We supply handling units to builders of end-of-line packing machines.
They ask for a six-axis collaborative arm that stacks cartons, delivered with its stand, vacuum gripper and air line, ready to bolt onto a control cabinet.

1. Volume: 500 a year.
2. Payload 20 kg besides the gripper, at a reach of 1,760 mm from shoulder axis to wrist axis. With the tool pointing down it must hold this without a time limit.
3. Cartons measure 400 x 300 mm or more and stand up to 400 mm high. They are carried at up to 5 m/s2 sideways and must not peel off.
4. Now and then a full carton is tipped onto its side at full reach, for a few seconds.
5. The shoulder axis stands at least 430 mm above the cabinet's top, to reach over a pallet stack.
6. Complete mass at most 95 kg.
7. Speeds with an empty gripper: base and shoulder 120°/s, elbow 150°/s, tool 180°/s.
8. Base and tool turn one full turn each way in daily work. Power, signals and air must follow.
9. Mounting: four M12 screws from inside the cabinet, on a 146 mm square.
10. The cabinet gives 48 V DC drive power up to 60 A, a second 48 V line that opens in a stop, a third that stays on, and CAN, all through one M40 plug. Air comes out of its top at 5 bar, in 8 mm tube.
11. The gripper must come off an ISO 9409-1-50-4-M6 face, so that customers can fit their own tools.
12. People work beside it: it must stop on contact, to ISO 10218-1.
13. If power fails, the arm holds its posture and its carton, and sinks by no more than 10 mm. If air fails, there must be time to set the carton down.
14. Dusty indoor halls: the arm needs IP54.

# The design

**What the shoulder and elbow must hold**

The payload alone makes 20 x 9.81 x 1.76 = 345 N m at the shoulder. The arm has to carry itself as well, so its own weight decides the design. I estimate 8 kg for each joint at the elbow, 3.3 kg for each at the wrist, and 4.5 kg for gripper and hose. With the tool pointing down, that brings the shoulder to about 735 N m and the elbow to about 263.

The first choice is the order of the axes. Many arms of this kind have three parallel pitch axes and three housings at the wrist. A third wrist housing of 3.3 kg at 0.83 m adds 27 N m to the elbow, which then holds 290. I put the fourth axis at the elbow instead, where it rolls the forearm, and leave two housings at the wrist. The links are 930 and 830 mm, which add up to the reach.

The second choice is how many joint sizes to make. Large joints for both elbow axes would add about 14 kg at 0.93 m, or 128 N m, and take the shoulder to 863. So one joint design comes in three sizes, each used twice.

**One joint, three sizes**

Wires must pass through the middle of each joint, so I use a hollow strain wave gear with a frameless motor around a hollow shaft. A planetary gear would need two or three stages for 160:1, and they would make the joint longer. With an efficiency of 0.8, the ratings are:

- J1, J2: 6.4 N m x 160 x 0.8 = 819 N m, peak 1,147.
- J3, J4: 3 x 120 x 0.8 = 288 N m, but the gear's average limit makes it 281; peak 459.
- J5, J6: 0.75 x 160 x 0.8 = 96 N m, peak 160.

The required speeds mean 3,200, 3,000 and 4,800 rpm at the motors. A crossed roller bearing carries each output. The large one is rated 48 kN x 118 / 2 = 2,832 N m in tilting, well over the shoulder's peak.

Spring brakes sit on the motor shafts. J2's gives 11 x 160 = 1,760 N m at the output before friction. J1 holds no weight, so its brake has 5.5 N m and stops a carton at about 8 m/s2. Each joint has an encoder on the motor and one on the output. Contact is sensed from motor current and the difference between the two, without a torque sensor.

Every output flange, and every link fitting that plugs into a housing, is held by a ring of radial screws. On the large size, with 23 M6 on a 156 mm socket, the worst screw sees 2 x 1,147 / (23 x 0.078) = 1.3 kN in bending at peak. Friction grips 0.15 x 10 kN = 1.5 kN. J1's flange can take bending and turning peaks at once, √(1.28² + 0.64²) = 1.43 kN. With the arm level, the peaks of J1 and J2 would both bend the shoulder fitting's seam, with up to √2 x 1.28 = 1.81 kN, which is more than friction grips. So the controller must keep the resultant of these two torques under 1,280 N m, which holds that seam to 1.43 kN as well. Tightening scatters by more than what is left, so the preload must be measured before release, and the seam needs more screws if it falls under 1.43 / 0.15 = 9.5 kN. A dowel lets each seam go together one way only. On the housings and the foot, a rubber band covers the screws.

The housings are A356, 1,000 a year of each size. Milling from solid would cut away most of the block, and a die with slides for barrel and port pays only at far larger numbers. I sand cast them and turn the seats. On the large one the port's wall thickens the bearing ring, so the mould gets two chills there, 20° to each side of the parting. The caps are moulded in PC-ABS. Gear cases, motor cans and front plates are turned from 6061.

**Links and stand**

The upper arm is a 110 x 5 tube of 6061 and the forearm a 90 x 3 one, each bonded and screwed to turned fittings. The shoulder fitting's bond is 41 mm long and sees 1,147,000 / (π x 50.5² x 41) = 3.5 MPa at peak. The foot of its spigot takes the shoulder's moment in every cycle, so it has a 3 mm radius, and the tube's mouths are chamfered 3 mm to clear it.

A welded riser, 180 mm square and 290 high, carries a cast foot of 103. The shoulder axis then stands at 290 + 103 + 1 + 92 = 486 mm. A foot cast to the full height would need a far bigger mould for what is a plain column.

**Keeping a tall carton on the cups**

A carton 400 mm high at 5 m/s2 tips the gripper's face with 20 x 5 x 0.2 = 20 N m. A narrow bar with two rows of eight cups at ±25 mm would load each outer cup with 50 N from tipping and 12 from weight, and a cup holds 36 N at 0.6 bar. Four rows at ±25 and ±75, 32 cups in all, bring that down to 15 + 6 = 21 N. The cups cover about 331 x 187 mm, inside the smallest carton.

The gripper's body is an extrusion, because its vacuum chambers, exhaust duct and screw bosses all run lengthwise. The ejector plugs into one end, so a single pressure hose runs along the arm. The suction valve is open at rest and keeps drawing if power fails. Non-return flaps slow the loss of vacuum if air fails.

**Wires inside, air outside**

A full turn of J1 or J2 twists 208 mm of wire by 360°, or 1,730°/m; the wire I choose bears 1,910. In J5 and J6 it is about 2,600 against 2,990. The air hose runs outside, where it can be changed without opening a joint: in a 19 mm conduit, on swivel holders, with a free loop at each group of joints.

Lifting with shoulder and elbow together at top speed takes (735 x 2.09 + 263 x 2.62) / 0.8 / 48 = 58 A, before the motors' own losses. The controller shares out the 60 A among the axes. Brake coils and gate drivers hang on the line that opens in a stop, so torque ends and the brakes close whatever a processor does.

**Putting it together**

Each joint is built and run in by itself: bearing and gear, then motor, then brake, encoders and board. The arm grows upwards from the riser, and the wires are threaded as each joint comes up. Caps, gripper and hose follow. For service, a cap comes off by three screws, and the encoder rings by their set screws.

**Check against the brief**

1. Volume: the processes suit 500 a year.
2. Payload and reach: met by calculation with the tool down at the shoulder, 735 of 819 N m. At the elbow, 263 of 281 is too close to count while the weights are estimates: forearm, wrist and gripper must be weighed, and lightened if they bring it over. How warm the closed joints get is to be tested. With a tall carton and the tool stretched out level, the elbow holds about 390, over its rating and under its peak, so only briefly. The next gear size won't fit its housing.
3. Cartons: met by calculation at 0.6 bar of vacuum; whether the ejector reaches that behind the long hose is to be tested. The worst case is a push slanting across the bar, which loads a corner cup with 24 of its 36 N. At full reach the swing itself pulls outwards, so the controller keeps a loaded base under √(5 / 1.76) = 1.7 rad/s, or 97°/s.
4. Tipping: shoulder, elbow and wrist need up to 860, 390 and 130 N m, all over rated and under peak. How many seconds the motors bear is to be tested. With the bar's long side level, the outer cups would see up to 30 N even when tipped slowly, too close to their 36 N. So the controller tips slowly and only with the long side upright, which loads them with 20 x 9.81 x 0.2 x 0.147 / 0.296 = 19.5 N when level and, with the weight's 6 N, √(19.5² + 6²) = 20.4 N on the way.
5. Shoulder height: met, 486 mm.
6. Mass: met, 64 for the arm + 14 for the riser + 4.5 for gripper and hose = 82.5 of 95 kg by estimate.
7. Speeds: motors and gears are chosen for them; to be tested on 48 V.
8. Full turns: the wires stay within their rated twist, by 10% at the base; their life is to be tested. Missed for the hose in daily work: it follows, but near the ends it bends on 20 to 35 mm where 38 is usual, and will wear early. Its loops must get longer until they keep 38 mm, which has to be tried out on the arm; they will stand out further.
9. Mounting: met, four M12 threads on a 146 mm square in the riser's bottom plate.
10. Supply: met, as the controller slows the fastest loaded lifts, which would draw more than 60 A with the motors' losses.
11. Tool face: met, four M6 on a 50 mm circle, a 31.5 mm recess and a 6 mm dowel hole.
12. Contact: to be tested. A carton swung at 1.7 x 1.76 = 3 m/s runs on for 3² / (2 x 8) = 0.56 m even on the base's brake, so the controller keeps the arm slow unless a safety scanner at the machine reports nobody in reach. How slow has to be found by measuring contact forces. The performance level that ISO 10218-1 asks of the sensing and stop circuits isn't shown either, and has to be worked out before release.
13. Power failure: to be tested from rest, and missed in motion. Until the brakes close, after about 30 ms, the arm falls by some ½ x 9.81 x 0.03² = 4.4 mm from rest, and stopping it adds to that. J2's full brake can stop a carton swung high above the base hard enough to start it peeling, and may load its gear beyond the 1,147 N m peak. So a buffer in the cabinet, ahead of the stop contacts, must let the motors bring the arm to rest before the brakes close; its size has to be worked out. Neither this buffer nor the hose's longer loops are in the model below yet, and both hold up its release. Air failure is to be tested too, and a porous carton lets go in the end. When the vacuum switch goes off, the arm as modelled still stops; it must set its carton down at once instead, so that a torn hose is noticed too; how long a porous carton holds has to be measured.
14. IP54: seams, caps and shafts are sealed; to be tested.

design.py (build123d, millimetres) builds the pieces and their assembly, and ends with product, the parts list, where each made piece names the folder of its shop programs. Its other words: bodies: what moves as one, the first standing still; joins: how the copies of a body hold; joints: a tree, each at 0 in the pose drawn; couples: gears, screws, belts and cables; order: each copy with the way it comes from, and how far; show: about six seconds of the product at work; stands: false if it is held, hung or bolted down; mounted: what a wall, door or bench holds; yearly: how many are made in a year; spec: the ratings, loads, sizes and flows of such a product; drives: what moves each axis; tools: tool points with their payload; unit: two parts of one bought reducer or screw; harnesses: wires and cables with their ends, holds and runs, cut to length. Part 1 of 3:

FILE: design.py
"""Six-axis palletising cobot, 20 kg at 1760 mm, on its riser, with vacuum gripper and air hose."""

from math import atan2, cos, degrees, hypot, radians, sin, tan
from types import SimpleNamespace as Sizes

from build123d import *


# ---- Links and pose
UPPER_ARM, FOREARM = 930, 830  # J2 to J3, J3 to J5
BASE_TURN, SHOULDER_LEAN, ELBOW_BEND = 15, 39, 102
TOOL_TURN = -BASE_TURN
WRIST_BEND = 180 - SHOULDER_LEAN - ELBOW_BEND
PAYLOAD, EFFICIENCY = 20, 0.8
LOADED_ACCELERATION = 5  # m/s2; across the gripper, a 400 mm high carton of that mass starts to peel at 10 and lets go at 18
BASE_BRAKE_NM = 5.5  # J1 holds no weight, so its brake has lighter springs: it stops the carton at 8 m/s2

# ---- Fits and threads
SLIP, BOND, TUBE_BOND, TIGHT, DOWEL_GRIP, SEAL_GRIP, STRETCH = 0.04, 0.05, 0.2, 0.01, 0.03, 0.2, 1.4  # on the diameter; TIGHT is a k5 bearing seat
CLOSE = 0.01  # H6/h5, on the pilots that centre the gear
LEAD = 0.5  # lead-in chamfer
G18, G12 = 9.73, 20.96  # G1/8 and G1/2, ISO 228
PITCH = {2: 0.4, 3: 0.5, 4: 0.7, 5: 0.8, 6: 1, 8: 1.25, G18: 0.907, 10: 1.5, 12: 1.75, G12: 1.814}
CLEAR = {2: 2.4, 3: 3.4, 4: 4.5, 5: 5.5, 6: 6.6, 8: 9, 10: 11, 12: 13.5}
HEAD = {2: 3.8, 3: 5.5, 4: 7, 5: 8.5, 6: 10, 8: 13, 10: 16, 12: 18}
HEX_KEY = {2: 1.5, 3: 2.5, 4: 3, 5: 4, 6: 5, 8: 6, 10: 8, 12: 10}
SUNK_HEAD = 2.24  # ISO 10642 head, in diameters

# ---- What all joints share
SEAM_GAP, BAND_WALL, SKIN_ROWS = 1, 1.5, 4
CAP_SLANT, CAP_WALL, CAP_DRAFT, CAP_GROOVES, GROOVE_DEPTH = 14, 2.5, 1, 4, 0.5
BEVEL, BEVEL_Y, BEVEL_STEP, BEVEL_GROOVE = 25, 3, 2, 0.8  # J5's cap falls towards the port: angle, its straight edge from the middle, that edge's height, grooves' depth
VAULT, VAULT_TOP, VAULT_FALL = 68, 143, 4  # J6's low cap, which lies within J5's outline: radius, height and fall towards the port
CAP_RIBS, CAP_RIB, CAP_TONGUE, CAP_PLAY, CAP_LEAD = 8, 2.8, 3, 0.4, 1.5  # ribs that reach into the housing and take knocks off the posts
FOAM, FOAM_GAP, GASKET, GASKET_GAP = 2, 1.3, 1, 0.8  # gaskets of the caps and of the gripper, free and squeezed
SHIM, SEAL_WASHER = 0.2, 0.5
WAVE, WAVE_FREE = 1, 1.65  # the washer that preloads the shaft's bearings, fitted and free
BEARING_LIP, RETAINER, RETAINER_GROOVE = 1.5, 0.9, 1  # before the fixed bearing, and the ring that keeps it on the shaft
SQUEEZED, GLAND_WIDTH, GLAND_GAP = 0.75, 1.3, 0.2  # an O-ring's room in cords, and the gap left at its inner wall
GLIDE, GLIDE_CORD, GLIDE_SEAT = 0.8, 2, 1.5  # the ring in a turning seam, the O-ring that presses it, and that one's rebate
STOCK, CAST_FILLET = 2, 3
CHILL_ANGLE = 20  # the large housing is chilled under its port, this far round it on each side of the parting
PILOT, GEAR_PILOT, CLAMP_RING, BOARD, SPACER = 2, 3, 2, 1.6, 5  # lengths along the axis
CODE_DISC, CODE_HUB, HUB_WALL, HUB_SCREW, HUB_ANGLES = 1.5, 3.5, 4, 2, (45, 135)  # an encoder ring and its set screws
NOSE, NOSE_SEAL, TAIL_BEARING = 7, 4, 4  # the rotor shaft's nose, and what runs between shaft and cable tube
DISC_FLOAT = 1  # behind the brake disc's hub, so that the disc slides onto its counterplate even when worn
POSTS, POST_ANGLE, POST_STUD = 3, 90, 5  # the standoffs of board and cap
GAP_PAD, LEAD_NOTCH, SENSOR_HOLE = 6, 6, 5  # a pad's free thickness, ways for the leads
CLOCK_ANGLE, MASTER_D, MASTER_Z = 90, 3, 4  # a seam's dowel, and the hole in a collar that an axis is zeroed by
PEG = 3  # holes for the motor socket's pegs


def bolts(count, circle, d, length, start=0, dowel=0):
    return Sizes(count=count, circle=circle, d=d, length=length, start=start, dowel=dowel)


def gland_ring(seat, cord):
    """Bore and cord of the O-ring on a plug in that seat."""
    return seat - 2 * cord + 0.5, cord


def joint_size(**sizes):
    """A joint's sizes and its stations along z, from the seam at the output (0) to the cap. The side port looks along +y.
    pad: a gap pad's length, width, radius and angle from the motor's socket. wave: the wave washer's strip, waves and newtons.
    retainer: the groove's diameter and the ring's radial wall. land: of the journal beyond that groove. cord: of the gear's O-rings."""
    s = Sizes(**sizes)
    s.shelf_z, s.cup_z = s.bearing_w + s.shelf, s.bearing_w + SHIM
    s.plate_z = s.bearing_w + s.cup_length
    s.spline_z = s.plate_z - s.spline_w
    s.can_z = s.plate_z + s.plate
    s.seal_z = s.plate_z + GEAR_PILOT
    s.wave_z = s.seal_z + s.seal_w + 1
    s.front_z = s.wave_z + WAVE
    s.stack_z = s.front_z + s.ball_w + 1.5
    s.stack_end = s.stack_z + s.stack
    s.wall_z = s.stack_end + s.winding + 1
    s.rear_z = s.wall_z + BEARING_LIP
    s.brake_z = s.rear_z + s.ball_w
    s.journal_end = s.brake_z + RETAINER_GROOVE + s.land
    s.brake_end = s.motor_ring_z = s.brake_z + s.brake_w
    s.nose_z, s.tail_z = s.spline_z - NOSE, s.motor_ring_z + CODE_HUB + CODE_DISC
    s.reader_z = s.tail_z + 1
    s.output_ring_z = s.reader_z + BOARD + 1
    s.deck_z = s.output_ring_z + 1
    s.board_z = s.deck_z + SPACER
    s.skirt_z, s.brake_lead_z = s.brake_z - s.ball_w - 1, s.brake_z + 3
    s.reader_d, s.reader_bolts = s.code_d + 12, bolts(3, s.code_d + 6.5, 2, 6, 60)
    s.boss_z = s.board_z + BOARD + s.post
    s.lead_z = s.stack_end + 2
    s.key_z = (s.spline_z + s.spline_w / 2, (s.journal_end + s.brake_end) / 2)
    s.lip = s.ball_d - (s.shoulder - s.journal)
    s.gland_w, s.gland_h = GLAND_WIDTH * s.cord, SQUEEZED * s.cord
    s.band_seat = s.neck - 2 * BAND_WALL
    s.rim_low = s.seam - s.barrel / 2 * tan(radians(CAP_SLANT))
    s.cap_seat, s.cap_seat_z = s.barrel - 1.5 * s.wall, round(s.rim_low) - CAP_TONGUE
    s.shims = dict(flange=(s.race, s.hub + 1, s.out_bolts), cup=(s.boss_d, s.bore + 0.2, s.cup_bolts),
                   shelf=(s.case_d, s.spigot + 0.2, s.ring_bolts), spline=(s.spline_d, s.gear_pilot + 2 * s.gland_w, s.gear_bolts))
    s.o_rings = dict(hub=(s.hub - 2 * s.cord - 0.5, s.cord), case=(s.spigot - 2 * s.cord - 0.5, s.cord), spline=(s.gear_pilot, s.cord), seam=(s.bearing_d, GLIDE_CORD))
    s.rpm = round(s.speed * s.ratio / 6)
    s.rated = min(round(s.motor_nm * s.ratio * EFFICIENCY), s.gear_nm)  # gear_nm is the gear's limit for average torque
    return s


LARGE = joint_size(  # J1 and J2
    name="Large", neck=172, barrel=184, off=5.5, step=(14, 34), blend=5, port=110, port_z=92, seam=168, top=210, edge=8,
    flange_metal="steel C45", wall=6, shelf=10, spigot=130, socket=156, flange=18, web=8, rim=16, seam_bolts=bolts(23, None, 6, 16, dowel=6),
    bearing_d=155, bearing_w=24, race=118, static_kn=48, bore=36, hub=50, ring_bolts=bolts(12, 142, 6, 40), out_bolts=bolts(8, 96, 10, 20),
    gear=45, ratio=160, teeth_d=114, cup_length=50, boss_d=74, boss=7, cup_bolts=bolts(8, 56, 10, 25, 22.5),
    spline_d=155, spline_w=19, gear_pilot=124, case_d=155, plate=6, gear_bolts=bolts(12, 140, 8, 50, 15),
    stator=115, stack=30, winding=6.5, air_gap=87, rotor_bore=72, slots=24, can_d=123, can_flange=8, lead_hole=12,
    shaft_bore=32, seat=45, journal=50, shoulder=54, ball_d=65, ball_w=7, seal_d=62, seal_w=5, key=(5, 12, 3), clip=(42.5, 1.75),
    wave=(0.6, 6, 250), retainer=(48.5, 3.2), land=4, cord=1.5, deck_grip=3.6,
    brake_d=120, brake_w=18, brake_plate=3.5, brake_bolts=bolts(3, 104, 4, 30, 30), carrier_d=131, pad=(24, 24, 52, 27), post_circle=83, post=30,
    tube=30, tube_bore=26, tail_d=37, nose_seal_d=37, code_d=66, board="Shoulder drive board", board_d=140, board_hole=34,
    sockets=dict(J1=(-31, 29), J2=(31, 29), J3=(0, -55.5), J4=(-42, -35), J5=(45, -38), J6=(61, -14)),
    motor_nm=6.4, amps=40, peak_amps=56, brake_nm=11, gear_nm=819, peak=1147, speed=120,
    grams=dict(outer=1250, inner=1650, spline=1050, cup=420, cam=620, stack=740, windings=540, rotor=410, ball=26, brake=960, disc=130, ring=50))
MIDDLE = joint_size(  # J3 and J4
    name="Middle", neck=134, barrel=142, off=3.5, step=(18, 34), blend=4, port=87, port_z=78, seam=142, top=200, edge=14,
    flange_metal="aluminium 7075-T6", wall=5, shelf=8, spigot=92, socket=118, flange=15, web=7, rim=15, seam_bolts=bolts(17, None, 5, 16, dowel=5),
    bearing_d=115, bearing_w=22, race=84, static_kn=29, bore=30, hub=40, ring_bolts=bolts(12, 102, 5, 35), out_bolts=bolts(8, 68, 6, 16),
    gear=32, ratio=120, teeth_d=81, cup_length=38, boss_d=56, boss=5, cup_bolts=bolts(8, 42, 8, 20, 22.5),
    spline_d=110, spline_w=14, gear_pilot=88, case_d=112, plate=5, gear_bolts=bolts(12, 100, 5, 35, 15),
    stator=85, stack=30, winding=5.5, air_gap=63, rotor_bore=51, slots=18, can_d=90, can_flange=6, lead_hole=10,
    shaft_bore=27, seat=35, journal=40, shoulder=43, ball_d=52, ball_w=7, seal_d=50, seal_w=4, key=(3, 10, 1.8), clip=(33, 1.5),
    wave=(0.5, 6, 220), retainer=(38.8, 3.2), land=3.5, cord=1, deck_grip=1.6,
    brake_d=88, brake_w=17, brake_plate=2.5, brake_bolts=bolts(3, 76, 3, 25, 30), carrier_d=98, pad=(13, 22, 41, 32), post_circle=83, post=35,
    tube=25, tube_bore=22, tail_d=32, nose_seal_d=32, code_d=56, board="Elbow drive board", board_d=116, board_hole=28,
    sockets=dict(J1=(-24, 24), J2=(24, 24), J3=(0, -39), J4=(-38, -35), J5=(37, -35), J6=(47, -21), J7=(-19, 38)),
    motor_nm=3, amps=18, peak_amps=29, brake_nm=6.5, gear_nm=281, peak=459, speed=150,
    grams=dict(outer=720, inner=800, spline=420, cup=170, cam=270, stack=400, windings=300, rotor=225, ball=16, brake=460, disc=70, ring=40))
SMALL = joint_size(  # J5 and J6
    name="Small", neck=94, barrel=100, off=2, step=(6, 22), blend=3, port=64, port_z=68, seam=113, top=156, edge=6,
    flange_metal="aluminium 7075-T6", wall=4, shelf=6, spigot=71, socket=84, flange=12, web=6, rim=11, seam_bolts=bolts(17, None, 4, 10, dowel=4),
    bearing_d=85, bearing_w=16, race=62, static_kn=15, bore=24, hub=34, ring_bolts=bolts(12, 77, 3, 25), out_bolts=bolts(8, 50, 5, 12),
    gear=25, ratio=160, teeth_d=63, cup_length=32, boss_d=44, boss=3, cup_bolts=bolts(8, 34, 5, 12, 22.5),
    spline_d=85, spline_w=10, gear_pilot=67, case_d=85, plate=5, gear_bolts=bolts(12, 75, 4, 30, 15),
    stator=60, stack=15, winding=4.5, air_gap=43, rotor_bore=33, slots=18, can_d=66, can_flange=4, lead_hole=8,
    shaft_bore=21, seat=28, journal=30, shoulder=32, ball_d=37, ball_w=4, seal_d=37, seal_w=4, key=(2, 6, 1.2), clip=(26.6, 1.5),
    wave=(0.4, 5, 75), retainer=(29.1, 2.1), land=3, cord=1, deck_grip=2.6,  # these slim bearings are rated 1.1 kN, and more preload would wear them out
    brake_d=64, brake_w=12, brake_plate=2, brake_bolts=bolts(3, 53, 3, 20, 30), carrier_d=72, pad=(9, 15, 30.5, 31), post_circle=59, post=15,
    tube=20, tube_bore=17, tail_d=25, nose_seal_d=26, code_d=40, board="Wrist drive board", board_d=82, board_hole=22,
    sockets=dict(J1=(-17.5, 21), J2=(17.5, 21), J3=(0, -31), J4=(-26, -22), J5=(34, -5), J6=(28, -20)),
    motor_nm=0.75, amps=7.5, peak_amps=12.5, brake_nm=1.5, gear_nm=140, peak=160, speed=180,
    grams=dict(outer=300, inner=310, spline=210, cup=84, cam=125, stack=102, windings=90, rotor=62, ball=4, brake=170, disc=30, ring=20))

# ---- Riser and foot
RISER, RISER_HEIGHT, RISER_CORNER = 180, 290, 12
RISER_WALL, RISER_PLATE, RISER_HOLE, WELD_BEVEL = 6, 15, 110, 5
FOOT_PLATE, FOOT_HEIGHT, FOOT_BOLTS, FOOT_SEAT, FOOT_DRAFT = 30, 103, 146, 13, 1
FOOT_DOWELS = [(78, 50), (-78, -35)]  # the foot fits one way only
INLET_Z, INLET_FACE, INLET_THREAD, INLET_SEAT = 57, 83, 32, 48  # the M40 socket at the back of the foot
FOOT_CLIP_ANGLE, FOOT_CLIP_Z, CLIP_LEG, CLIP_LEAN = 30, 52, 19, -2
BACK_CLIP_ANGLE, BACK_CLIP_Z = 28, 7

# ---- Links
SPIGOT_ROOT = 3  # the radius at the foot of the shoulder fitting's spigot; both mouths of the upper arm tube are chamfered to clear it
UPPER = Sizes(d=110, wall=5, seat=101, mouth=SPIGOT_ROOT, span=UPPER_ARM - LARGE.port - MIDDLE.port, ends=(20, 26), lap=45, bore=82, bolts=bolts(8, None, 6, 12), clamps=(100, 636), lugs=20)
FORE = Sizes(d=90, wall=3, seat=84.5, mouth=LEAD, span=FOREARM - MIDDLE.port_z - SEAM_GAP - SMALL.port, ends=(42, 3), lap=36, bore=68, bolts=bolts(8, None, 4, 12), clamps=(96, 608), lugs=180)
TRIM_D, TRIM_WALL, TRIM_W = 174, 4, 6  # the black ring at the shoulder
ELBOW_COLLAR, ROOT_D, ROOT_BOLTS = MIDDLE.neck, 128, bolts(MIDDLE.seam_bolts.count, None, MIDDLE.seam_bolts.d, 12)

# ---- Tool flange; its face is ISO 9409-1-50-4-M6
TOOL_D, TOOL_STEP, TOOL_NECK, TOOL_FACE = 92, 33, 72, 46
ISO_D, ISO_RECESS, ISO_DEPTH, ISO_DOWEL, ISO_BOLTS = 63, 31.5, 6, 6, bolts(4, 50, 6, 16, 45)
TOOL_ROOM, TOOL_LEDGE, TOOL_BOARD_D, TOOL_BOARD_BOLTS = 76, 29, 68, bolts(2, 58, 3, 6, 90)
RELIEF_W, RELIEF_DEPTH, RELIEF_START = 12, 1, 20  # the ledge is cut back under the board, from this many degrees past each screw
OUTLET_ANGLE, OUTLET_Z, OUTLET_FACE = 110, -21, 45
TOOL_INLET, TOOL_TIE, TIE_HOLE, TIE_BRIDGE = -26, -12, 3.2, 3  # the bus plug, and the bridge in the board that its wires are tied to
TOOL_BOARD = Rot(0, 0, OUTLET_ANGLE + 40) * Pos(0, 0, -TOOL_LEDGE)

# ---- Gripper, measured down from the tool face
STEM_D, STEM_BORE, STEM_FLANGE, STEM_END = 38, 22, 8, 170
BLOCK, BLOCK_HEIGHT, BLOCK_BOLTS, CROSS_Z = 60, 50, 44, (13, 37)
COLLAR_D, COLLAR_W, COLLAR_Z, COLLAR_EYE, COLLAR_EAR = 60, 25, (-66, -119), 46, 22
COLLAR_TURN = (55, OUTLET_ANGLE)  # the upper collar's eye holds the conduit's end, and the lower one's guides the valve cable behind the stem
ADAPTER, ADAPTER_ROW = (176, 70, 12), 27
ADAPTER_BOLTS = [(x, side * ADAPTER_ROW) for x in (-78, -42, 42, 78) for side in (-1, 1)]
POCKET, POCKET_X, POCKET_CORNER = (128, 30, 9), -19, 7  # lightens the adapter from below
BAR, BAR_CORNER = (320, 184, 52), 4
BAR_WALL, BAR_SIDE, BAR_BOSS, BAR_PAD, CUP_STRIP = 2.5, 3.3, 9, 13, (15, 5)
DUCT, SUCTION_ROOM = 21, (30, 42)  # the exhaust duct in the bar's web, and how wide and far it is milled back round the ejector
END_CAP, EJECTOR_COVER, END_GRIP, END_BOLTS, GASKET_LAND = 10, 15, 6, (87, 21), 10
EJECTOR = Sizes(nose=(14, 5), body=20, collar=(25, 2), tail=(22, 10), diffuser=16, length=105, cord=1.5, play=0.2)  # the bought cartridge
SILENCER, AIR_WAY = (40, 26), 4
CUP_GRID, CUP_PITCH, CUP_D, CUP_HEIGHT = (8, 4), (42, 50), 37, 46
CUP_WAIST, CUP_LIP = 22, 5  # pressed quite flat, a lip spreads to 40
VALVE, VALVE_X, VALVE_BOLTS = (52, 36, 26), 60, [(-8, 12), (18, -12)]
VALVE_PORTS, EJECTOR_PORTS = [(-18, 3), (6, 9), (0, -9)], (0, -42, 42)
FITTING_HEIGHT, COILS, SWITCH_D, SWITCH_HEIGHT = 19, (24, 16, 24), 14, 22

# ---- Hose and its clamps
STRAP_SLOT, STRAP_PITCH = (3, 6), 20  # the slots punched along a band, and the degrees between them
STRAP_W, STRAP_WALL, STRAP_BOLT, LUG, LUG_GAP = 22, 1, 11, 7.5, 4  # the lugs stay apart, so the bolt draws the band tight
HOSE_D, HOSE_STANDOFF, EYE_D = 19, 38, 28
HOLDER_W, HOLDER_LUG, HOLDER_POST, HOLDER_PIN = 12, 3, (10, 5), (5, 3)
HOLDER_REACH = HOSE_STANDOFF - STRAP_BOLT
HOLDER_SEAT = Pos(HOLDER_REACH - EYE_D / 2 - LEAD, 0, HOLDER_LUG - HOLDER_POST[0] / 2) * Rot(0, 90, 0)
HOLDER_TILT = (-10, 12, 5, 5)  # each holder about its band's bolt, from the shoulder to the wrist
HOLDER_SWIVEL = (-35, 50, -25, 45)  # each eye about its post, so that the loops stand clear behind the arm
HOSE_FOOT, GLAND_D, GLAND_HEIGHT = (100, 105, 0), 24, 38

UP = (Align.CENTER, Align.CENTER, Align.MIN)
DOWN = (Align.CENTER, Align.CENTER, Align.MAX)
FLIP, ABOUT_FACE = Rot(180, 0, 0), Rot(0, 180, 0)


# ---- Features that many pieces share
def turn(*corners, at=Plane.XY, mode=Mode.ADD):
    """Revolves corners (diameter, z) about z; a third figure chamfers that corner, or rounds it if negative."""
    with BuildSketch(Plane(at.origin, at.x_dir, -at.y_dir)) as half:
        with BuildLine():
            Polyline([(c[0] / 2, c[1]) for c in corners], close=True)
        make_face()
        for d, z, size in (c for c in corners if len(c) == 3):
            corner = half.vertices().sort_by_distance((d / 2, z, 0))[0]
            chamfer(corner, size) if size > 0 else fillet(corner, -size)
    revolve(half.sketch, Axis(at.origin, at.z_dir), mode=mode)


def ring(outer, inner, z0, z1, mode=Mode.ADD):
    turn((inner, z0), (outer, z0), (outer, z1), (inner, z1), mode=mode)


def circle_of(b, z, under=False):
    """Places on a bolt circle; z points out of the face."""
    return [Rot(0, 0, b.start + k * 360 / b.count) * Pos(b.circle / 2, 0, z) * Rot(180 * under, 0, 0) for k in range(b.count)]


def sideways(angle, radius, z):
    return Rot(0, 0, angle) * Pos(radius, 0, z) * Rot(0, 90, 0)


def around(b, d, z):
    """Even places round a diameter, of which a dowel takes one; z points outwards."""
    pitch = 360 / (b.count + bool(b.dowel))
    first = CLOCK_ANGLE + pitch if b.dowel else pitch / 2
    return [sideways(first + k * pitch, d / 2, z) for k in range(b.count)]


def square_of(a, b, z):
    return [Pos(x * a / 2, y * b / 2, z) for x, y in ((1, 1), (-1, 1), (-1, -1), (1, -1))]


def plain(at, d, depth, through=True, sink=0, seat=None, ream=False):
    """Drilled holes; sink is a countersink's diameter, seat a counterbore's diameter and depth."""
    return Sizes(at=at, d=d, depth=depth, through=through, sink=sink, seat=seat, ream=ream, tap=0)


def tapped(at, d, depth, through=False, pitch=None, seat=None):
    pitch = pitch or PITCH[d]
    holes = plain(at, round((d - pitch) * 20) / 20, depth if through else depth + 2 * pitch, through, seat=seat)
    holes.tap, holes.tap_depth, holes.pitch = d, depth, pitch
    return holes


def sunk(b, d, z, wall):
    return plain(around(b, d, z), CLEAR[b.d], wall + 1, sink=round(SUNK_HEAD * b.d, 2))


def drill(*patterns):
    for h in patterns:
        steps = [h.seat] * bool(h.seat) + [(h.tap, h.tap_depth) for _ in range(bool(h.tap))]
        if not (h.tap and h.through):
            steps.append((h.d, h.depth))
        with BuildPart(mode=Mode.PRIVATE) as cutter:
            for d, depth in steps:
                with Locations((0, 0, -depth)):
                    Cylinder(d / 2, depth + LEAD, align=UP)
            if h.sink:
                with Locations((0, 0, LEAD)):
                    Cone(0, h.sink / 2 + LEAD, h.sink / 2 + LEAD, align=DOWN)
        with Locations(*h.at):
            add(cutter.part, mode=Mode.SUBTRACT)


def lead_in(mouth, d):
    turn((0, 0), (d + 2 * LEAD, 0), (d, -LEAD), (0, -LEAD), at=Plane(mouth), mode=Mode.SUBTRACT)


def notch(n):
    """A notch through a rim, with a lead-in; n.at lies on the rim's face, with x outwards and z out of the face."""
    half = [(n.width / 2 + 2 * LEAD, LEAD), (n.width / 2, -LEAD), (n.width / 2, -n.depth)]
    with BuildSketch(Plane(n.at * Plane.YZ.location)) as outline:
        Polygon(*[(-y, z) for y, z in half], *half[::-1], align=None)
    extrude(outline.sketch, n.wall / 2 + 1, both=True, mode=Mode.SUBTRACT)


def rim_notch(face, angle, inner, outer, width, depth):
    return Sizes(at=face * Rot(0, 0, angle) * Pos((inner + outer) / 4, 0, 0), centre=face.position, wall=(outer - inner) / 2, width=width, depth=depth, lead=LEAD)


def keyway(s, z0, z1):
    with Locations((s.seat / 2, 0, z0)):
        Box(2 * (s.key[0] - s.key[2] + 0.2), s.key[0] + 0.02, z1 - z0, align=UP, mode=Mode.SUBTRACT)


# ---- Joint housing, cap and seals
def port_of(s):
    """The mouth of the side port; z points out of it."""
    return Pos(0, s.port, s.port_z) * Rot(-90, 0, 0)


def seam_of(s):
    """The slanted rim that the cap sits on."""
    return Pos(0, -s.off, s.seam) * Rot(CAP_SLANT, 0, 0)


def posts_of(s, z):
    return circle_of(bolts(POSTS, s.post_circle, 3, 0, POST_ANGLE), z)


def housing_skin(s, stock=0):
    """Collar, step, offset barrel and side port as one solid, with stock on its three end faces."""
    with BuildPart() as skin:
        for z in range(-STOCK - SKIN_ROWS, s.top + SKIN_ROWS, SKIN_ROWS):
            t = min(max((z - s.step[0]) / (s.step[1] - s.step[0]), 0), 1)
            swell = t * t * (3 - 2 * t)
            with BuildSketch(Plane((0, -s.off * swell, z), x_dir=(0, -1, 0))):
                Circle((s.neck + (s.barrel - s.neck) * swell) / 2)
        loft()
        with Locations(port_of(s) * Pos(0, 0, stock)):
            Cylinder(s.neck / 2, s.port + stock - s.off, align=DOWN, rotation=(0, 0, -90))
        crease = [e for e in skin.edges(Select.NEW) if e.geom_type == GeomType.BSPLINE]
        fillet(crease, s.blend)
        split(bisect_by=Plane.XY.offset(-stock))
        split(bisect_by=Plane(seam_of(s)).offset(stock), keep=Keep.BOTTOM)
    return skin.part


def housing_room(s, past=1):
    """The cored room behind the bearing shelf and in the port"""
    floor, bore = s.shelf_z + STOCK, s.socket - 3 * STOCK
    with BuildPart() as room:
        with Locations(port_of(s) * Pos(0, 0, past)):
            Cylinder(bore / 2, s.port + past, align=DOWN, rotation=(0, 0, 90))
        split(bisect_by=Plane.XY.offset(floor + CAST_FILLET + 1))
        inside, top = s.barrel - 2 * s.wall, s.top + past
        turn((0, floor), (inside, floor, -CAST_FILLET), (inside, top), (0, top), at=Plane((0, -s.off, 0), x_dir=(0, -1, 0)))
    return room.part


def socket_holes(s, mouth=Location()):
    holes = sunk(s.seam_bolts, s.band_seat, -s.flange / 2, (s.band_seat - s.socket) / 2)
    holes.at = [mouth * at for at in holes.at]
    return holes


def clock_notch(s, mouth, outer=None):
    """Takes the dowel of the neighbour's flange, so that a seam goes together one way only"""
    d = s.seam_bolts.dowel
    return rim_notch(mouth, CLOCK_ANGLE, s.socket, outer or s.band_seat, d + SLIP, (s.flange + d) / 2 + 1)


def socket(s, mouth):
    """The seat for a neighbour's flange, H7. Its screws lie in the band's recess, and grip the joint's peak torque by friction, in torsion or bending"""
    turn((0, 0), (s.socket + 2 * LEAD, 0), (s.socket, -LEAD), (s.socket, -s.flange), (0, -s.flange), at=Plane(mouth), mode=Mode.SUBTRACT)
    turn((s.band_seat, 0), (s.neck + 4, 0), (s.neck + 4, -s.flange), (s.band_seat, -s.flange), at=Plane(mouth), mode=Mode.SUBTRACT)
    drill(socket_holes(s, mouth))
    notch(clock_notch(s, mouth))


def master_hole(s):
    """A gauge in this hole and in the notch across the seam sets the axis's zero (J1 and J4: half a turn)"""
    return plain([sideways(-CLOCK_ANGLE, s.neck / 2, MASTER_Z)], MASTER_D, MASTER_D - LEAD, through=False)


def shelf_holes(s):
    return plain(circle_of(s.ring_bolts, s.bearing_w, under=True), CLEAR[s.ring_bolts.d], s.shelf)


def clip_holes(s):
    """The large housing has a thread for a hose clip at its back"""
    return [tapped([sideways(BACK_CLIP_ANGLE, s.neck / 2, BACK_CLIP_Z)], 5, (s.neck - s.bearing_d) / 2 + 1, through=True)] if s is LARGE else []


def seat_mouth(s):
    """The corners of the rebate for the seam's O-ring, and of the bearing's lead-in"""
    rebate = s.bearing_d + 2 * GLAND_WIDTH * GLIDE_CORD
    return (rebate, 0), (rebate, GLIDE_SEAT), (s.bearing_d + 0.6, GLIDE_SEAT), (s.bearing_d, GLIDE_SEAT + 0.3)


def housing(s):
    with BuildPart() as part:
        add(housing_skin(s))
        add(housing_room(s), mode=Mode.SUBTRACT)
        # Bearing seat H7, shelf and the gear case's seat behind it
        turn((0, 0), *seat_mouth(s), (s.bearing_d, s.bearing_w), (s.spigot, s.bearing_w), (s.spigot, s.shelf_z),
             (s.case_d + 1, s.shelf_z), (s.case_d + 1, s.shelf_z + 6), (0, s.shelf_z + 6), mode=Mode.SUBTRACT)
        turn((0, s.cap_seat_z), (s.cap_seat, s.cap_seat_z), (s.cap_seat, s.top), (0, s.top), at=Plane((0, -s.off, 0)), mode=Mode.SUBTRACT)  # for the cap's ribs
        drill(shelf_holes(s), master_hole(s), *clip_holes(s))
        socket(s, port_of(s))
    return part.part


def cap_width(s, z, wall=0):
    return s.barrel - 2 * wall - 2 * (z - s.rim_low) * tan(radians(CAP_DRAFT))


def grooves(s, face, depth):
    """The band of grooves on a cap's port side, from the face's origin."""
    pitch, flat = s.barrel / 16, cap_width(s, s.top) / 2 - s.edge - 1
    for k in range(CAP_GROOVES):
        y = (k + 0.6) * pitch
        with BuildSketch(Plane(face * Pos(0, y))) as groove:
            Rectangle(round(2 * (flat**2 - (y + pitch / 3) ** 2) ** 0.5), round(0.6 * pitch, 1))
        extrude(groove.sketch, -depth, taper=30, mode=Mode.SUBTRACT)


def drum(s, wall):
    low, top = s.rim_low - 5, s.top - wall
    turn((0, low), (cap_width(s, low, wall), low), (cap_width(s, top, wall), top, wall - s.edge), (0, top), at=Plane((0, -s.off, 0)))


def flat_crown(s, wall):
    drum(s, wall)
    if not wall:
        grooves(s, Pos(0, -s.off, s.top), GROOVE_DEPTH)


def bevelled_crown(s, wall):
    """Flat on the far half; behind a straight, stepped edge a grooved bevel falls to the port."""
    y, z, run = BEVEL_Y - s.off, s.top - BEVEL_STEP, s.barrel / 2
    drum(s, wall)
    with BuildSketch(Plane.YZ) as bevel:
        with Locations((y - wall / 2, z - wall)):
            Polygon((0, 0), (run, -run * tan(radians(BEVEL))), (run, 2 * BEVEL_STEP), (-BEVEL_STEP, 2 * BEVEL_STEP), align=None)
    extrude(bevel.sketch, s.barrel, both=True, mode=Mode.SUBTRACT)
    if not wall:
        grooves(s, Pos(0, y, z) * Rot(-BEVEL, 0, 0), BEVEL_GROOVE)


def vaulted_crown(s, wall):
    drum(s, wall)
    with BuildSketch(Plane(Pos(0, -s.off, VAULT_TOP - VAULT) * Rot(-90 - VAULT_FALL, 0, 90))) as arch:
        Circle(VAULT - wall)
    extrude(arch.sketch, s.barrel, both=True, mode=Mode.INTERSECT)
    fillet(faces().filter_by(GeomType.CYLINDER)[0].edges(), s.edge - wall)


def cap_form(s, crown, wall=0):
    """The cap's outside, or with wall its room, running on below the rim."""
    top = s.top - wall
    with BuildPart() as form:
        crown(s, wall)
        if wall:
            with Locations(*posts_of(s, s.boss_z)):  # screw bosses
                Cone(5.6, 6, s.top - s.boss_z, align=UP, mode=Mode.SUBTRACT)
            with BuildSketch(Plane((0, -s.off, top))):  # ribs
                with PolarLocations(s.cap_seat / 2, CAP_RIBS, 180 / CAP_RIBS):
                    Rectangle(2 * s.wall + 1.5, CAP_RIB)
            extrude(amount=s.rim_low - 6 - top, taper=0.55, mode=Mode.SUBTRACT)
        else:
            with Locations(*posts_of(s, s.boss_z + PILOT)):
                Cone(3.8, 4.2, s.top - s.boss_z, align=UP, mode=Mode.SUBTRACT)
                Cylinder(CLEAR[3] / 2, PILOT, align=DOWN, mode=Mode.SUBTRACT)
    return form.part


def cap(s, crown):
    with BuildPart() as rim:  # the room that housing and gasket take
        turn((s.cap_seat - CAP_PLAY, 0), (2 * s.barrel, 0), (2 * s.barrel, s.top), (s.cap_seat - CAP_PLAY, s.top), at=Plane((0, -s.off, 0)))
        split(bisect_by=Plane(seam_of(s)).offset(FOAM_GAP), keep=Keep.BOTTOM)
    r, slant = (s.cap_seat - CAP_PLAY) / 2, radians(CAP_SLANT)
    ribs = [(k + 0.5) * 360 / CAP_RIBS for k in range(CAP_RIBS)]
    tips = [Pos(0, -s.off, s.seam + r * sin(radians(a)) * tan(slant) - CAP_TONGUE / cos(slant)) * Rot(0, 0, a) * Pos(r, 0, 0) for a in ribs]
    with BuildPart() as part:
        add(cap_form(s, crown))
        add([cap_form(s, crown, CAP_WALL), rim.part], mode=Mode.SUBTRACT)
        split(bisect_by=Plane(seam_of(s)).offset(-CAP_TONGUE))
        with BuildSketch(*[Plane(at * Plane.XZ.location) for at in tips]):  # the ribs' lead-in
            Polygon((LEAD, CAP_LEAD + LEAD), (-2 * CAP_LEAD, -CAP_LEAD), (LEAD, -CAP_LEAD), align=None)
        extrude(amount=CAP_RIB, both=True, mode=Mode.SUBTRACT)
    return part.part


def cap_gasket(s):
    with BuildPart() as part:
        with BuildSketch():
            for r, mode in ((s.barrel / 2 - 0.3, Mode.ADD), (s.cap_seat / 2, Mode.SUBTRACT)):
                Ellipse(r, r / cos(radians(CAP_SLANT)), mode=mode)
        extrude(amount=FOAM)
    return part.part


def seam_band(s):
    """Covers a socket's screws. Its bore is drawn unstretched and its outside as fitted"""
    with BuildPart() as part:
        ring(s.neck, s.band_seat - STRETCH, -s.flange, 0)
    return part.part


def seam_ring(s):
    """Fills the turning seam. Its O-ring presses it, greased, onto the output flange and the neighbour's rim."""
    with BuildPart() as part:
        ring(s.neck - 1, s.race + LEAD, 0, GLIDE)
    return part.part


# ---- Made pieces inside a joint
def spigot_holes(s, z):
    """The threads for a socket's screws, and the seat of its dowel."""
    b = s.seam_bolts
    return (tapped(around(b, s.socket, z), b.d, b.length - (s.band_seat - s.socket) / 2 + 1.5 * PITCH[b.d]),
            plain([sideways(CLOCK_ANGLE, s.socket / 2, z)], b.dowel - DOWEL_GRIP, b.dowel + 4, through=False, ream=True))


def output_flange_holes(s):
    return plain(circle_of(s.out_bolts, -SEAM_GAP), CLEAR[s.out_bolts.d], s.web), *spigot_holes(s, -SEAM_GAP - s.flange / 2)


def output_flange(s):
    back, front, web, dish = -SEAM_GAP, -SEAM_GAP - s.flange, -SEAM_GAP - s.web, s.socket - 2 * s.rim
    gland, top = s.hub - 2 * s.gland_w, PILOT + s.gland_h - GLAND_GAP
    with BuildPart() as part:
        turn((s.tube_bore, web, -1.5), (dish, web, -1), (dish, front, LEAD), (s.socket - SLIP, front, LEAD), (s.socket - SLIP, back, LEAD), (s.hub - SLIP, back),
             (s.hub - SLIP, PILOT, 0.3), (gland, PILOT), (gland, top), (s.tube + BOND, top, LEAD), (s.tube + BOND, web + PILOT), (s.tube_bore, web + PILOT))
        drill(*output_flange_holes(s))
    return part.part


def cable_tube(s):
    """Ground for the nose seal and the tail bearing."""
    start, end, step, d = -SEAM_GAP - s.web + PILOT, s.board_z + BOARD, s.output_ring_z - LEAD, s.tube - SLIP / 2
    with BuildPart() as part:
        turn((s.tube_bore, start), (d, start, LEAD), (d, step, 0.3), (d - 1, step), (d - 1, end, 0.3), (s.tube_bore, end, 0.3))
    return part.part


def clamp_ring(s):
    with BuildPart() as part:
        ring(s.boss_d, s.tube + 2, 0, CLAMP_RING)
        drill(plain(circle_of(s.cup_bolts, CLAMP_RING), CLEAR[s.cup_bolts.d], CLAMP_RING))
    return part.part


def gear_case_holes(s):
    return [tapped(circle_of(b, s.spline_z - SHIM), b.d, s.spline_z - s.shelf_z - 2 * SHIM, through=True) for b in (s.ring_bolts, s.gear_bolts)]


def gear_case(s):
    """Its nose reaches through the housing's shelf and seals on the output bearing, inside the screws."""
    nose, floor, gland = s.bearing_w + GLAND_GAP, s.bearing_w + s.gland_h, s.spigot - 2 * s.gland_w
    front, back = s.shelf_z + SHIM, s.spline_z - SHIM
    with BuildPart() as part:
        turn((s.gear_pilot, nose), (gland, nose), (gland, floor), (s.spigot - CLOSE, floor, 0.3), (s.spigot - CLOSE, front),
             (s.case_d, front, LEAD), (s.case_d, back, LEAD), (s.gear_pilot, back, 0.3))
        drill(*gear_case_holes(s))
    return part.part


def gear_holes(s, z, depth):
    return plain(circle_of(s.gear_bolts, z), CLEAR[s.gear_bolts.d], depth)


def front_plate(s):
    end, hub, pilot = s.front_z + s.ball_w, s.ball_d + s.ball_w, s.stator + BOND - CLOSE
    with BuildPart() as part:
        turn((s.seal_d, s.seal_z, LEAD), (s.gear_pilot, s.seal_z), (s.gear_pilot, s.plate_z, 0.3), (s.spline_d, s.plate_z, LEAD), (s.spline_d, s.can_z, LEAD),
             (pilot, s.can_z), (pilot, s.can_z + GEAR_PILOT, 0.3), (hub, s.can_z + GEAR_PILOT, -1), (hub, end, LEAD), (s.ball_d + SLIP / 2, end, 0.3),
             (s.ball_d + SLIP / 2, s.wave_z), (s.lip, s.wave_z), (s.lip, s.wave_z - 1), (s.seal_d, s.wave_z - 1))
        drill(gear_holes(s, s.can_z, s.plate))
    return part.part


def toward(s, ref):
    """The angle of a socket on the drive board."""
    return degrees(atan2(*s.sockets[ref][::-1]))


def motor_can_holes(s):
    wall = (s.can_d - s.stator) / 2 + 3
    return (gear_holes(s, s.can_z + s.can_flange, s.can_flange),
            tapped(circle_of(s.brake_bolts, s.brake_z), s.brake_bolts.d, s.brake_z - s.wall_z, through=True),
            plain([sideways(toward(s, "J3"), s.can_d / 2, s.wall_z - s.lead_hole / 2 - 0.5)], s.lead_hole, wall),
            plain([sideways(toward(s, "J6"), s.can_d / 2, s.lead_z)], SENSOR_HOLE, wall))


def motor_can(s):
    """The rotor's fixed bearing goes in from behind, and the brake clamps its outer ring against the lip."""
    bore, seat = s.stator + BOND, s.ball_d + SLIP / 2
    with BuildPart() as part:
        turn((bore, s.can_z, LEAD), (s.spline_d, s.can_z, LEAD), (s.spline_d, s.can_z + s.can_flange, LEAD), (s.can_d, s.can_z + s.can_flange),
             (s.can_d, s.brake_z, LEAD), (seat, s.brake_z, 0.3), (seat, s.rear_z), (s.lip, s.rear_z), (s.lip, s.wall_z),
             (s.stator - 3, s.wall_z), (s.stator - 3, s.stack_end), (bore, s.stack_end))
        drill(*motor_can_holes(s))
    return part.part


def carrier_holes(s):
    deck, d = s.deck_z - s.brake_end, s.brake_bolts.d
    return (plain(circle_of(s.brake_bolts, s.deck_z), CLEAR[d], deck, seat=(HEAD[d] + 1, deck - s.deck_grip)), tapped(posts_of(s, s.deck_z), 3, deck, through=True),
            tapped(circle_of(s.reader_bolts, s.reader_z), s.reader_bolts.d, s.reader_z - s.brake_end, through=True))


def carrier_notch(s):
    return rim_notch(Pos(0, 0, s.skirt_z) * FLIP, -toward(s, "J4"), s.brake_d, s.carrier_d, LEAD_NOTCH, s.brake_lead_z + LEAD_NOTCH / 2 - s.skirt_z)


def board_carrier(s):
    """A cup on the motor can. It centres brake and encoder reader, and leads the power stage's heat into the joint's metal."""
    can, brake, seat, bore = s.can_d + SLIP / 2, s.brake_d + SLIP, s.reader_d + SLIP / 2, s.code_d + 1.5
    with BuildPart() as part:
        turn((can, s.skirt_z, LEAD), (s.carrier_d, s.skirt_z, LEAD), (s.carrier_d, s.deck_z, LEAD), (seat, s.deck_z, 0.3), (seat, s.reader_z), (bore, s.reader_z),
             (bore, s.brake_end), (brake, s.brake_end), (brake, s.brake_z + LEAD, LEAD), (can, s.brake_z + LEAD))
        drill(*carrier_holes(s))
        notch(carrier_notch(s))
    return part.part


def rotor_shaft(s, grinding=0):
    """With grinding, the journals and the seats of cam, brake and encoder ring carry that stock on their diameter."""
    nose, tail, rear_end, step = s.nose_z, s.tail_z, s.journal_end, s.motor_ring_z
    seat, journal, magnets, code = s.seat - SLIP / 2 + grinding, s.journal + TIGHT + grinding, s.rotor_bore - BOND, s.seat - 1 - SLIP / 2 + grinding
    with BuildPart() as part:
        turn((s.shaft_bore, nose + NOSE_SEAL), (s.nose_seal_d, nose + NOSE_SEAL), (s.nose_seal_d, nose, 0.3), (seat, nose, 0.3 + grinding / 2),
             (seat, s.plate_z), (journal, s.plate_z, LEAD + grinding / 2), (journal, s.front_z + s.ball_w),
             (s.shoulder, s.front_z + s.ball_w), (s.shoulder, s.stack_z), (magnets, s.stack_z, 0.2), (magnets, s.stack_end),
             (s.rotor_bore + 3, s.stack_end), (s.rotor_bore + 3, s.stack_end + 2), (s.shoulder, s.stack_end + 2), (s.shoulder, s.rear_z),
             (journal, s.rear_z), (journal, rear_end, LEAD + grinding / 2), (seat, rear_end), (seat, step), (code, step), (code, tail, 0.3 + grinding / 2),
             (s.tail_d + SLIP / 2, tail, 0.3), (s.tail_d + SLIP / 2, tail - TAIL_BEARING), (s.tail_d - 1.5, tail - TAIL_BEARING),
             (s.tail_d - 1.5, tail - TAIL_BEARING - LEAD), (s.shaft_bore, tail - TAIL_BEARING - LEAD))
        if not grinding:
            ring(s.journal, s.clip[0], s.spline_z - s.clip[1] - 0.1, s.spline_z, mode=Mode.SUBTRACT)  # DIN 471 groove
            ring(s.shoulder, s.retainer[0], s.brake_z, s.brake_z + RETAINER_GROOVE, mode=Mode.SUBTRACT)  # for the fixed bearing's retaining ring
            with BuildSketch(*[Plane(sideways(0, s.seat / 2, z)) for z in s.key_z]):  # DIN 6885 keyseats
                SlotOverall(s.key[1], s.key[0])
            extrude(amount=-s.key[2], mode=Mode.SUBTRACT)
    return part.part


def board_flat(s):
    """The board is cut back over the port, where the bus comes up."""
    return s.post_circle / 2 + 5


def drive_board(s, *pegs):
    with BuildPart() as part:
        ring(s.board_d, s.board_hole, 0, BOARD)
        split(bisect_by=Plane.XZ.offset(-board_flat(s)))
        drill(plain(posts_of(s, BOARD), 3.2, BOARD), *pegs)
    return part.part


def make_large_housing():
    return housing(LARGE)


def make_middle_housing():
    return housing(MIDDLE)


def make_small_housing():
    return housing(SMALL)


def make_large_cap():
    return cap(LARGE, flat_crown)


def make_middle_cap():
    return cap(MIDDLE, flat_crown)


def make_small_cap():
    return cap(SMALL, bevelled_crown)


def make_low_cap():
    return cap(SMALL, vaulted_crown)


def make_large_cap_gasket():
    return cap_gasket(LARGE)


def make_middle_cap_gasket():
    return cap_gasket(MIDDLE)


def make_small_cap_gasket():
    return cap_gasket(SMALL)


def make_large_seam_band():
    return seam_band(LARGE)


def make_middle_seam_band():
    return seam_band(MIDDLE)


def make_small_seam_band():
    return seam_band(SMALL)


def make_large_seam_ring():
    return seam_ring(LARGE)


def make_middle_seam_ring():
    return seam_ring(MIDDLE)


def make_small_seam_ring():
    return seam_ring(SMALL)


def make_large_output_flange():
    return output_flange(LARGE)


def make_middle_output_flange():
    return output_flange(MIDDLE)


def make_small_output_flange():
    return output_flange(SMALL)


def make_large_cable_tube():
    return cable_tube(LARGE)


def make_middle_cable_tube():
    return cable_tube(MIDDLE)


def make_small_cable_tube():
    return cable_tube(SMALL)


def make_large_clamp_ring():
    return clamp_ring(LARGE)


def make_middle_clamp_ring():
    return clamp_ring(MIDDLE)


def make_small_clamp_ring():
    return clamp_ring(SMALL)


def make_large_gear_case():
    return gear_case(LARGE)


def make_middle_gear_case():
    return gear_case(MIDDLE)

def make_small_gear_case():
    return gear_case(SMALL)


def make_large_front_plate():
    return front_plate(LARGE)


def make_middle_front_plate():
    return front_plate(MIDDLE)


def make_small_front_plate():
    return front_plate(SMALL)


def make_large_motor_can():
    return motor_can(LARGE)


def make_middle_motor_can():
    return motor_can(MIDDLE)


def make_small_motor_can():
    return motor_can(SMALL)


def make_large_board_carrier():
    return board_carrier(LARGE)


def make_middle_board_carrier():
    return board_carrier(MIDDLE)


def make_small_board_carrier():
    return board_carrier(SMALL)


def make_large_rotor_shaft():
    return rotor_shaft(LARGE)


def make_middle_rotor_shaft():
    return rotor_shaft(MIDDLE)


def make_small_rotor_shaft():
    return rotor_shaft(SMALL)


def make_shoulder_drive_board():
    return drive_board(LARGE, plain([Pos(x, -58.5, BOARD) for x in (-5.7, 5.7)], PEG, BOARD))


def make_elbow_drive_board():
    return drive_board(MIDDLE, plain([Pos(x, -36.7, BOARD) for x in (-8, 8)], PEG, BOARD))


def make_wrist_drive_board():
    return drive_board(SMALL)


# ---- Bought units inside a joint
def make_output_bearing_outer(s):
    d = s.ring_bolts.d
    with BuildPart() as part:
        turn((s.race + 0.2, 0), (s.bearing_d, 0, 0.3), (s.bearing_d, s.bearing_w, LEAD), (s.race + 0.2, s.bearing_w),
             (s.race + 0.2, s.bearing_w * 0.7), (s.race + s.bearing_w * 0.4 + 0.2, s.bearing_w / 2), (s.race + 0.2, s.bearing_w * 0.3))
        drill(plain(circle_of(s.ring_bolts, 0, under=True), CLEAR[d], s.bearing_w, seat=(HEAD[d] + 0.7, d + 0.5)))
    return part.part


def inner_race_holes(s):
    return (tapped(circle_of(s.out_bolts, SHIM - SEAM_GAP, under=True), s.out_bolts.d, s.out_bolts.length - s.web + 2.5, through=True),
            tapped(circle_of(s.cup_bolts, s.bearing_w), s.cup_bolts.d, s.cup_bolts.length - s.boss - CLAMP_RING + 2.5, through=True))


def make_output_bearing_inner(s):
    """The inner race, whose spigot centres the flexspline. Its crossed rollers are one ridge"""
    bore, spigot, top = s.tube + 1, s.bore - CLOSE, s.cup_z + s.boss - SHIM
    with BuildPart() as part:
        turn((bore, PILOT + s.gland_h), (s.hub, PILOT + s.gland_h), (s.hub, SHIM - SEAM_GAP, LEAD), (s.race, SHIM - SEAM_GAP), (s.race, s.bearing_w * 0.3),
             (s.race + s.bearing_w * 0.4, s.bearing_w / 2), (s.race, s.bearing_w * 0.7), (s.race, s.bearing_w), (spigot, s.bearing_w), (spigot, top, 0.3), (bore, top))
        drill(*inner_race_holes(s))
    return part.part


def make_friction_shim(outer, inner, b):
    """Diamond-coated foil in a bolted face that carries the joint's torque: it grips at 0.6 where bare metal grips at 0.15."""
    with BuildPart() as part:
        ring(outer, inner, 0, SHIM)
        drill(plain(circle_of(b, SHIM), CLEAR[b.d], SHIM))
    return part.part


def make_circular_spline(s):
    pilot, bore, front, back = s.gear_pilot - CLOSE, s.teeth_d + 0.4, s.spline_z - GEAR_PILOT - 1, s.seal_z - SHIM
    with BuildPart() as part:
        ring(s.spline_d, bore, s.spline_z, s.plate_z)
        turn((bore, front), (pilot, front, 0.3), (pilot, back, 0.3), (bore, back))
        ring(s.gear_pilot + 2 * s.gland_w, pilot, s.spline_z, s.spline_z + s.gland_h - SHIM, mode=Mode.SUBTRACT)  # O-ring grooves
        ring(s.gear_pilot + 2 * s.gland_w, pilot, s.plate_z - s.gland_h, s.plate_z, mode=Mode.SUBTRACT)
        drill(gear_holes(s, s.plate_z, s.spline_w))
    return part.part


def make_flexspline(s):
    z, inside = s.cup_z, s.teeth_d - 2.4
    with BuildPart() as part:
        turn((s.bore, z), (s.boss_d, z), (s.boss_d, z + 1.5), (s.teeth_d - 1, z + 1.5, -2), (s.teeth_d - 1, s.spline_z), (s.teeth_d, s.spline_z),
             (s.teeth_d, s.plate_z), (inside, s.plate_z), (inside, z + 2.2, -1.3), (s.boss_d, z + 2.2), (s.boss_d, z + s.boss), (s.bore, z + s.boss))
        drill(plain(circle_of(s.cup_bolts, z + s.boss), CLEAR[s.cup_bolts.d], s.boss))
    return part.part


def make_wave_generator(s):
    outer = s.teeth_d - 2.8
    with BuildPart() as part:
        turn((s.seat, s.spline_z), (outer, s.spline_z, LEAD), (outer, s.plate_z), (s.seat, s.plate_z, 0.3))
        ring(outer - 3, outer - s.spline_w - 3, s.plate_z - 2, s.plate_z, mode=Mode.SUBTRACT)  # the ball track of the flexible bearing
        keyway(s, s.spline_z, s.plate_z)
    return part.part


def stator_slots(s):
    depth = (s.stator - s.air_gap) / 2 - 4
    with BuildSketch(Plane.XY.offset(s.stack_z)) as slots:
        with PolarLocations(s.air_gap / 2 + 1 + depth / 2, s.slots):
            Rectangle(depth, 1.6 * s.air_gap / s.slots)
    return slots.sketch


def make_stator(s):
    with BuildPart() as part:
        ring(s.stator, s.air_gap, s.stack_z, s.stack_end)
        extrude(stator_slots(s), s.stack, mode=Mode.SUBTRACT)
    return part.part


def make_windings(s):
    with BuildPart() as part:
        extrude(stator_slots(s), s.stack)
        for z, way in ((s.stack_z, -1), (s.stack_end, 1)):
            turn((s.air_gap + 1, z), (s.stator - 5, z), (s.stator - 5, z + way * s.winding, 1), (s.air_gap + 1, z + way * s.winding, 1))
    return part.part


def sleeve(outer, inner, length, edge=0.3):
    with BuildPart() as part:
        turn((inner, 0, edge), (outer, 0, edge), (outer, length, edge), (inner, length, edge))
    return part.part


def make_magnet_rotor(s):
    return sleeve(s.air_gap - 1.2, s.rotor_bore, s.stack)


def hub_threads(bore):
    return tapped([sideways(angle, bore / 2 + HUB_WALL, CODE_DISC + CODE_HUB / 2) for angle in HUB_ANGLES], HUB_SCREW, HUB_WALL + LEAD, through=True)


def make_encoder_ring(s, bore):
    """The magnetised face lies on z = 0. Two set screws hold the hub, so that it comes off for service."""
    hub, top = bore + 2 * HUB_WALL, CODE_DISC + CODE_HUB
    with BuildPart() as part:
        turn((bore, 0, 0.3), (s.code_d, 0, 0.3), (s.code_d, CODE_DISC, 0.3), (hub, CODE_DISC), (hub, top), (bore, top, 0.1))
        drill(hub_threads(bore))
    return part.part


def make_wave_washer(s):
    """At its free height."""
    strip, waves, _ = s.wave
    crest = lambda a: (WAVE_FREE - strip) * sin(radians(waves * a / 2)) ** 2
    rims = [Edge.make_spline([(Rot(0, 0, a) * Pos(d / 2, 0, crest(a))).position for a in range(0, 360, 60 // waves)], periodic=True) for d in (s.ball_d - 0.4, (s.ball_d + s.journal) / 2 + 0.4)]
    with BuildPart() as part:
        add(Solid.extrude(Face.make_surface_from_curves(*rims), (0, 0, strip)))
    return part.part


def make_o_ring(bore, cord):
    """Unsqueezed. Its round cord has eight flats"""
    with BuildPart() as part:
        turn(*[(bore + cord * (1 + sin(radians(a))), cord / 2 * cos(radians(a))) for a in range(0, 360, 45)])
    return part.part


def ball_ring(bore, d, width, outer):
    """The row of balls is a ridge on the inner ring"""
    seat, play = (d, 0.05) if outer else (bore, -0.05)
    land, ball, middle = (d + bore) / 2 + play, (d - bore) / 4, width / 2
    near, far = middle - (ball + play) / 2, middle + (ball + play) / 2
    with BuildPart() as part:
        turn((seat, 0, 0.3), (land, 0), (land, near), (land + ball, near), (land + ball, far), (land, far), (land, width), (seat, width, 0.3))
    return part.part


def make_ball_ring(s, outer):
    return ball_ring(s.journal, s.ball_d, s.ball_w, outer)


def make_tail_ring(s, outer):
    return ball_ring(s.tube, s.tail_d, TAIL_BEARING, outer)


def lip_seal(shaft, d, width):
    with BuildPart() as part:
        turn((d - 2, 0), (d + SEAL_GRIP, 0), (d + SEAL_GRIP, width, 0.4), (shaft + 1, width), (shaft - 0.2, 1),
             (shaft + 1, 0.4), (shaft + 3, 0.4), (shaft + 3, width - 1), (d - 2, width - 1))
    return part.part


def make_shaft_seal(s):
    return lip_seal(s.journal, s.seal_d, s.seal_w)


def make_nose_seal(s):
    return lip_seal(s.tube, s.nose_seal_d, NOSE_SEAL)


def cable_bush(hole, length, rim=2):
    with BuildPart() as part:
        turn((hole - 1, -length), (hole - BOND, -length), (hole - BOND, 0), (hole + rim, 0), (hole + rim, 1), (hole - 1, 1, -0.8))
    return part.part


def make_lead_bush(s, hole):
    return cable_bush(hole, (s.can_d - s.stator) / 2 - 0.5)


def make_mouth_bush(s):
    """The output encoder's ring passes over its rim."""
    return cable_bush(s.tube_bore, SPACER, rim=1.5)


def make_gap_pad(s):
    """At its free thickness."""
    with BuildPart() as part:
        Box(*s.pad[:2], GAP_PAD, align=UP)
    return part.part


def make_key(s):
    with BuildPart() as part:
        with BuildSketch():
            SlotOverall(s.key[1], s.key[0])
        extrude(amount=s.key[0])
    return part.part


def split_ring(outer, groove, thickness):
    with BuildPart() as part:
        ring(outer, groove, 0, thickness)
        with Locations((-outer / 2, 0, 0)):
            Box(outer / 2, 3, 10, mode=Mode.SUBTRACT)
    return part.part


def make_circlip(s):
    return split_ring(s.seat + 6, *s.clip)


def make_retaining_ring(s):
    groove, wall = s.retainer
    return split_ring(groove + 2 * wall, groove, RETAINER)


def make_brake_body(s):
    """Coil body, armature and counterplate on their posts."""
    disc = s.brake_end - s.brake_plate
    with BuildPart() as part:
        ring(s.brake_d, s.lip, s.brake_z, disc - 4.7)
        ring(s.brake_d - 2, s.seat + 10, disc - 4.4, disc - 2.4)
        ring(s.brake_d - 2, s.seat + 10, disc, s.brake_end)
        with Locations(*circle_of(s.brake_bolts, s.brake_z)):
            Cylinder(HEAD[s.brake_bolts.d] / 2 + 0.7, s.brake_w, align=UP)
        drill(plain(circle_of(s.brake_bolts, s.brake_end), CLEAR[s.brake_bolts.d], s.brake_w))
    return part.part


def make_brake_disc(s):
    disc = s.brake_end - s.brake_plate
    with BuildPart() as part:
        ring(s.seat + 4 + s.key[0], s.seat, s.journal_end, s.brake_end - DISC_FLOAT)
        ring(s.brake_bolts.circle - HEAD[s.brake_bolts.d] - 4, s.seat, disc - 2.2, disc - 0.2)
        keyway(s, s.brake_z, s.brake_end)
    return part.part


def make_encoder_reader(s):
    """A ring-shaped board, with a read head on each side and a block that its leads leave by."""
    with BuildPart() as part:
        ring(s.reader_d, s.tube + 3, 0, BOARD)
        with Locations((s.code_d / 2 - 3, 0, BOARD / 2)):
            Box(5, 10, BOARD + 1.2)
        with Locations(Rot(0, 0, toward(s, "J5")) * Pos(s.reader_d / 2 - 2.5, 0, BOARD)):
            Box(3, 8, SPACER + 0.5, align=UP)
        drill(plain(circle_of(s.reader_bolts, BOARD), CLEAR[s.reader_bolts.d], BOARD))
    return part.part


# ---- Riser and foot
def make_riser_tube():
    with BuildPart() as part:
        with BuildSketch():
            RectangleRounded(RISER, RISER, RISER_CORNER)
            offset(amount=-RISER_WALL, mode=Mode.SUBTRACT)
        extrude(amount=RISER_HEIGHT - 2 * RISER_PLATE)
    return part.part
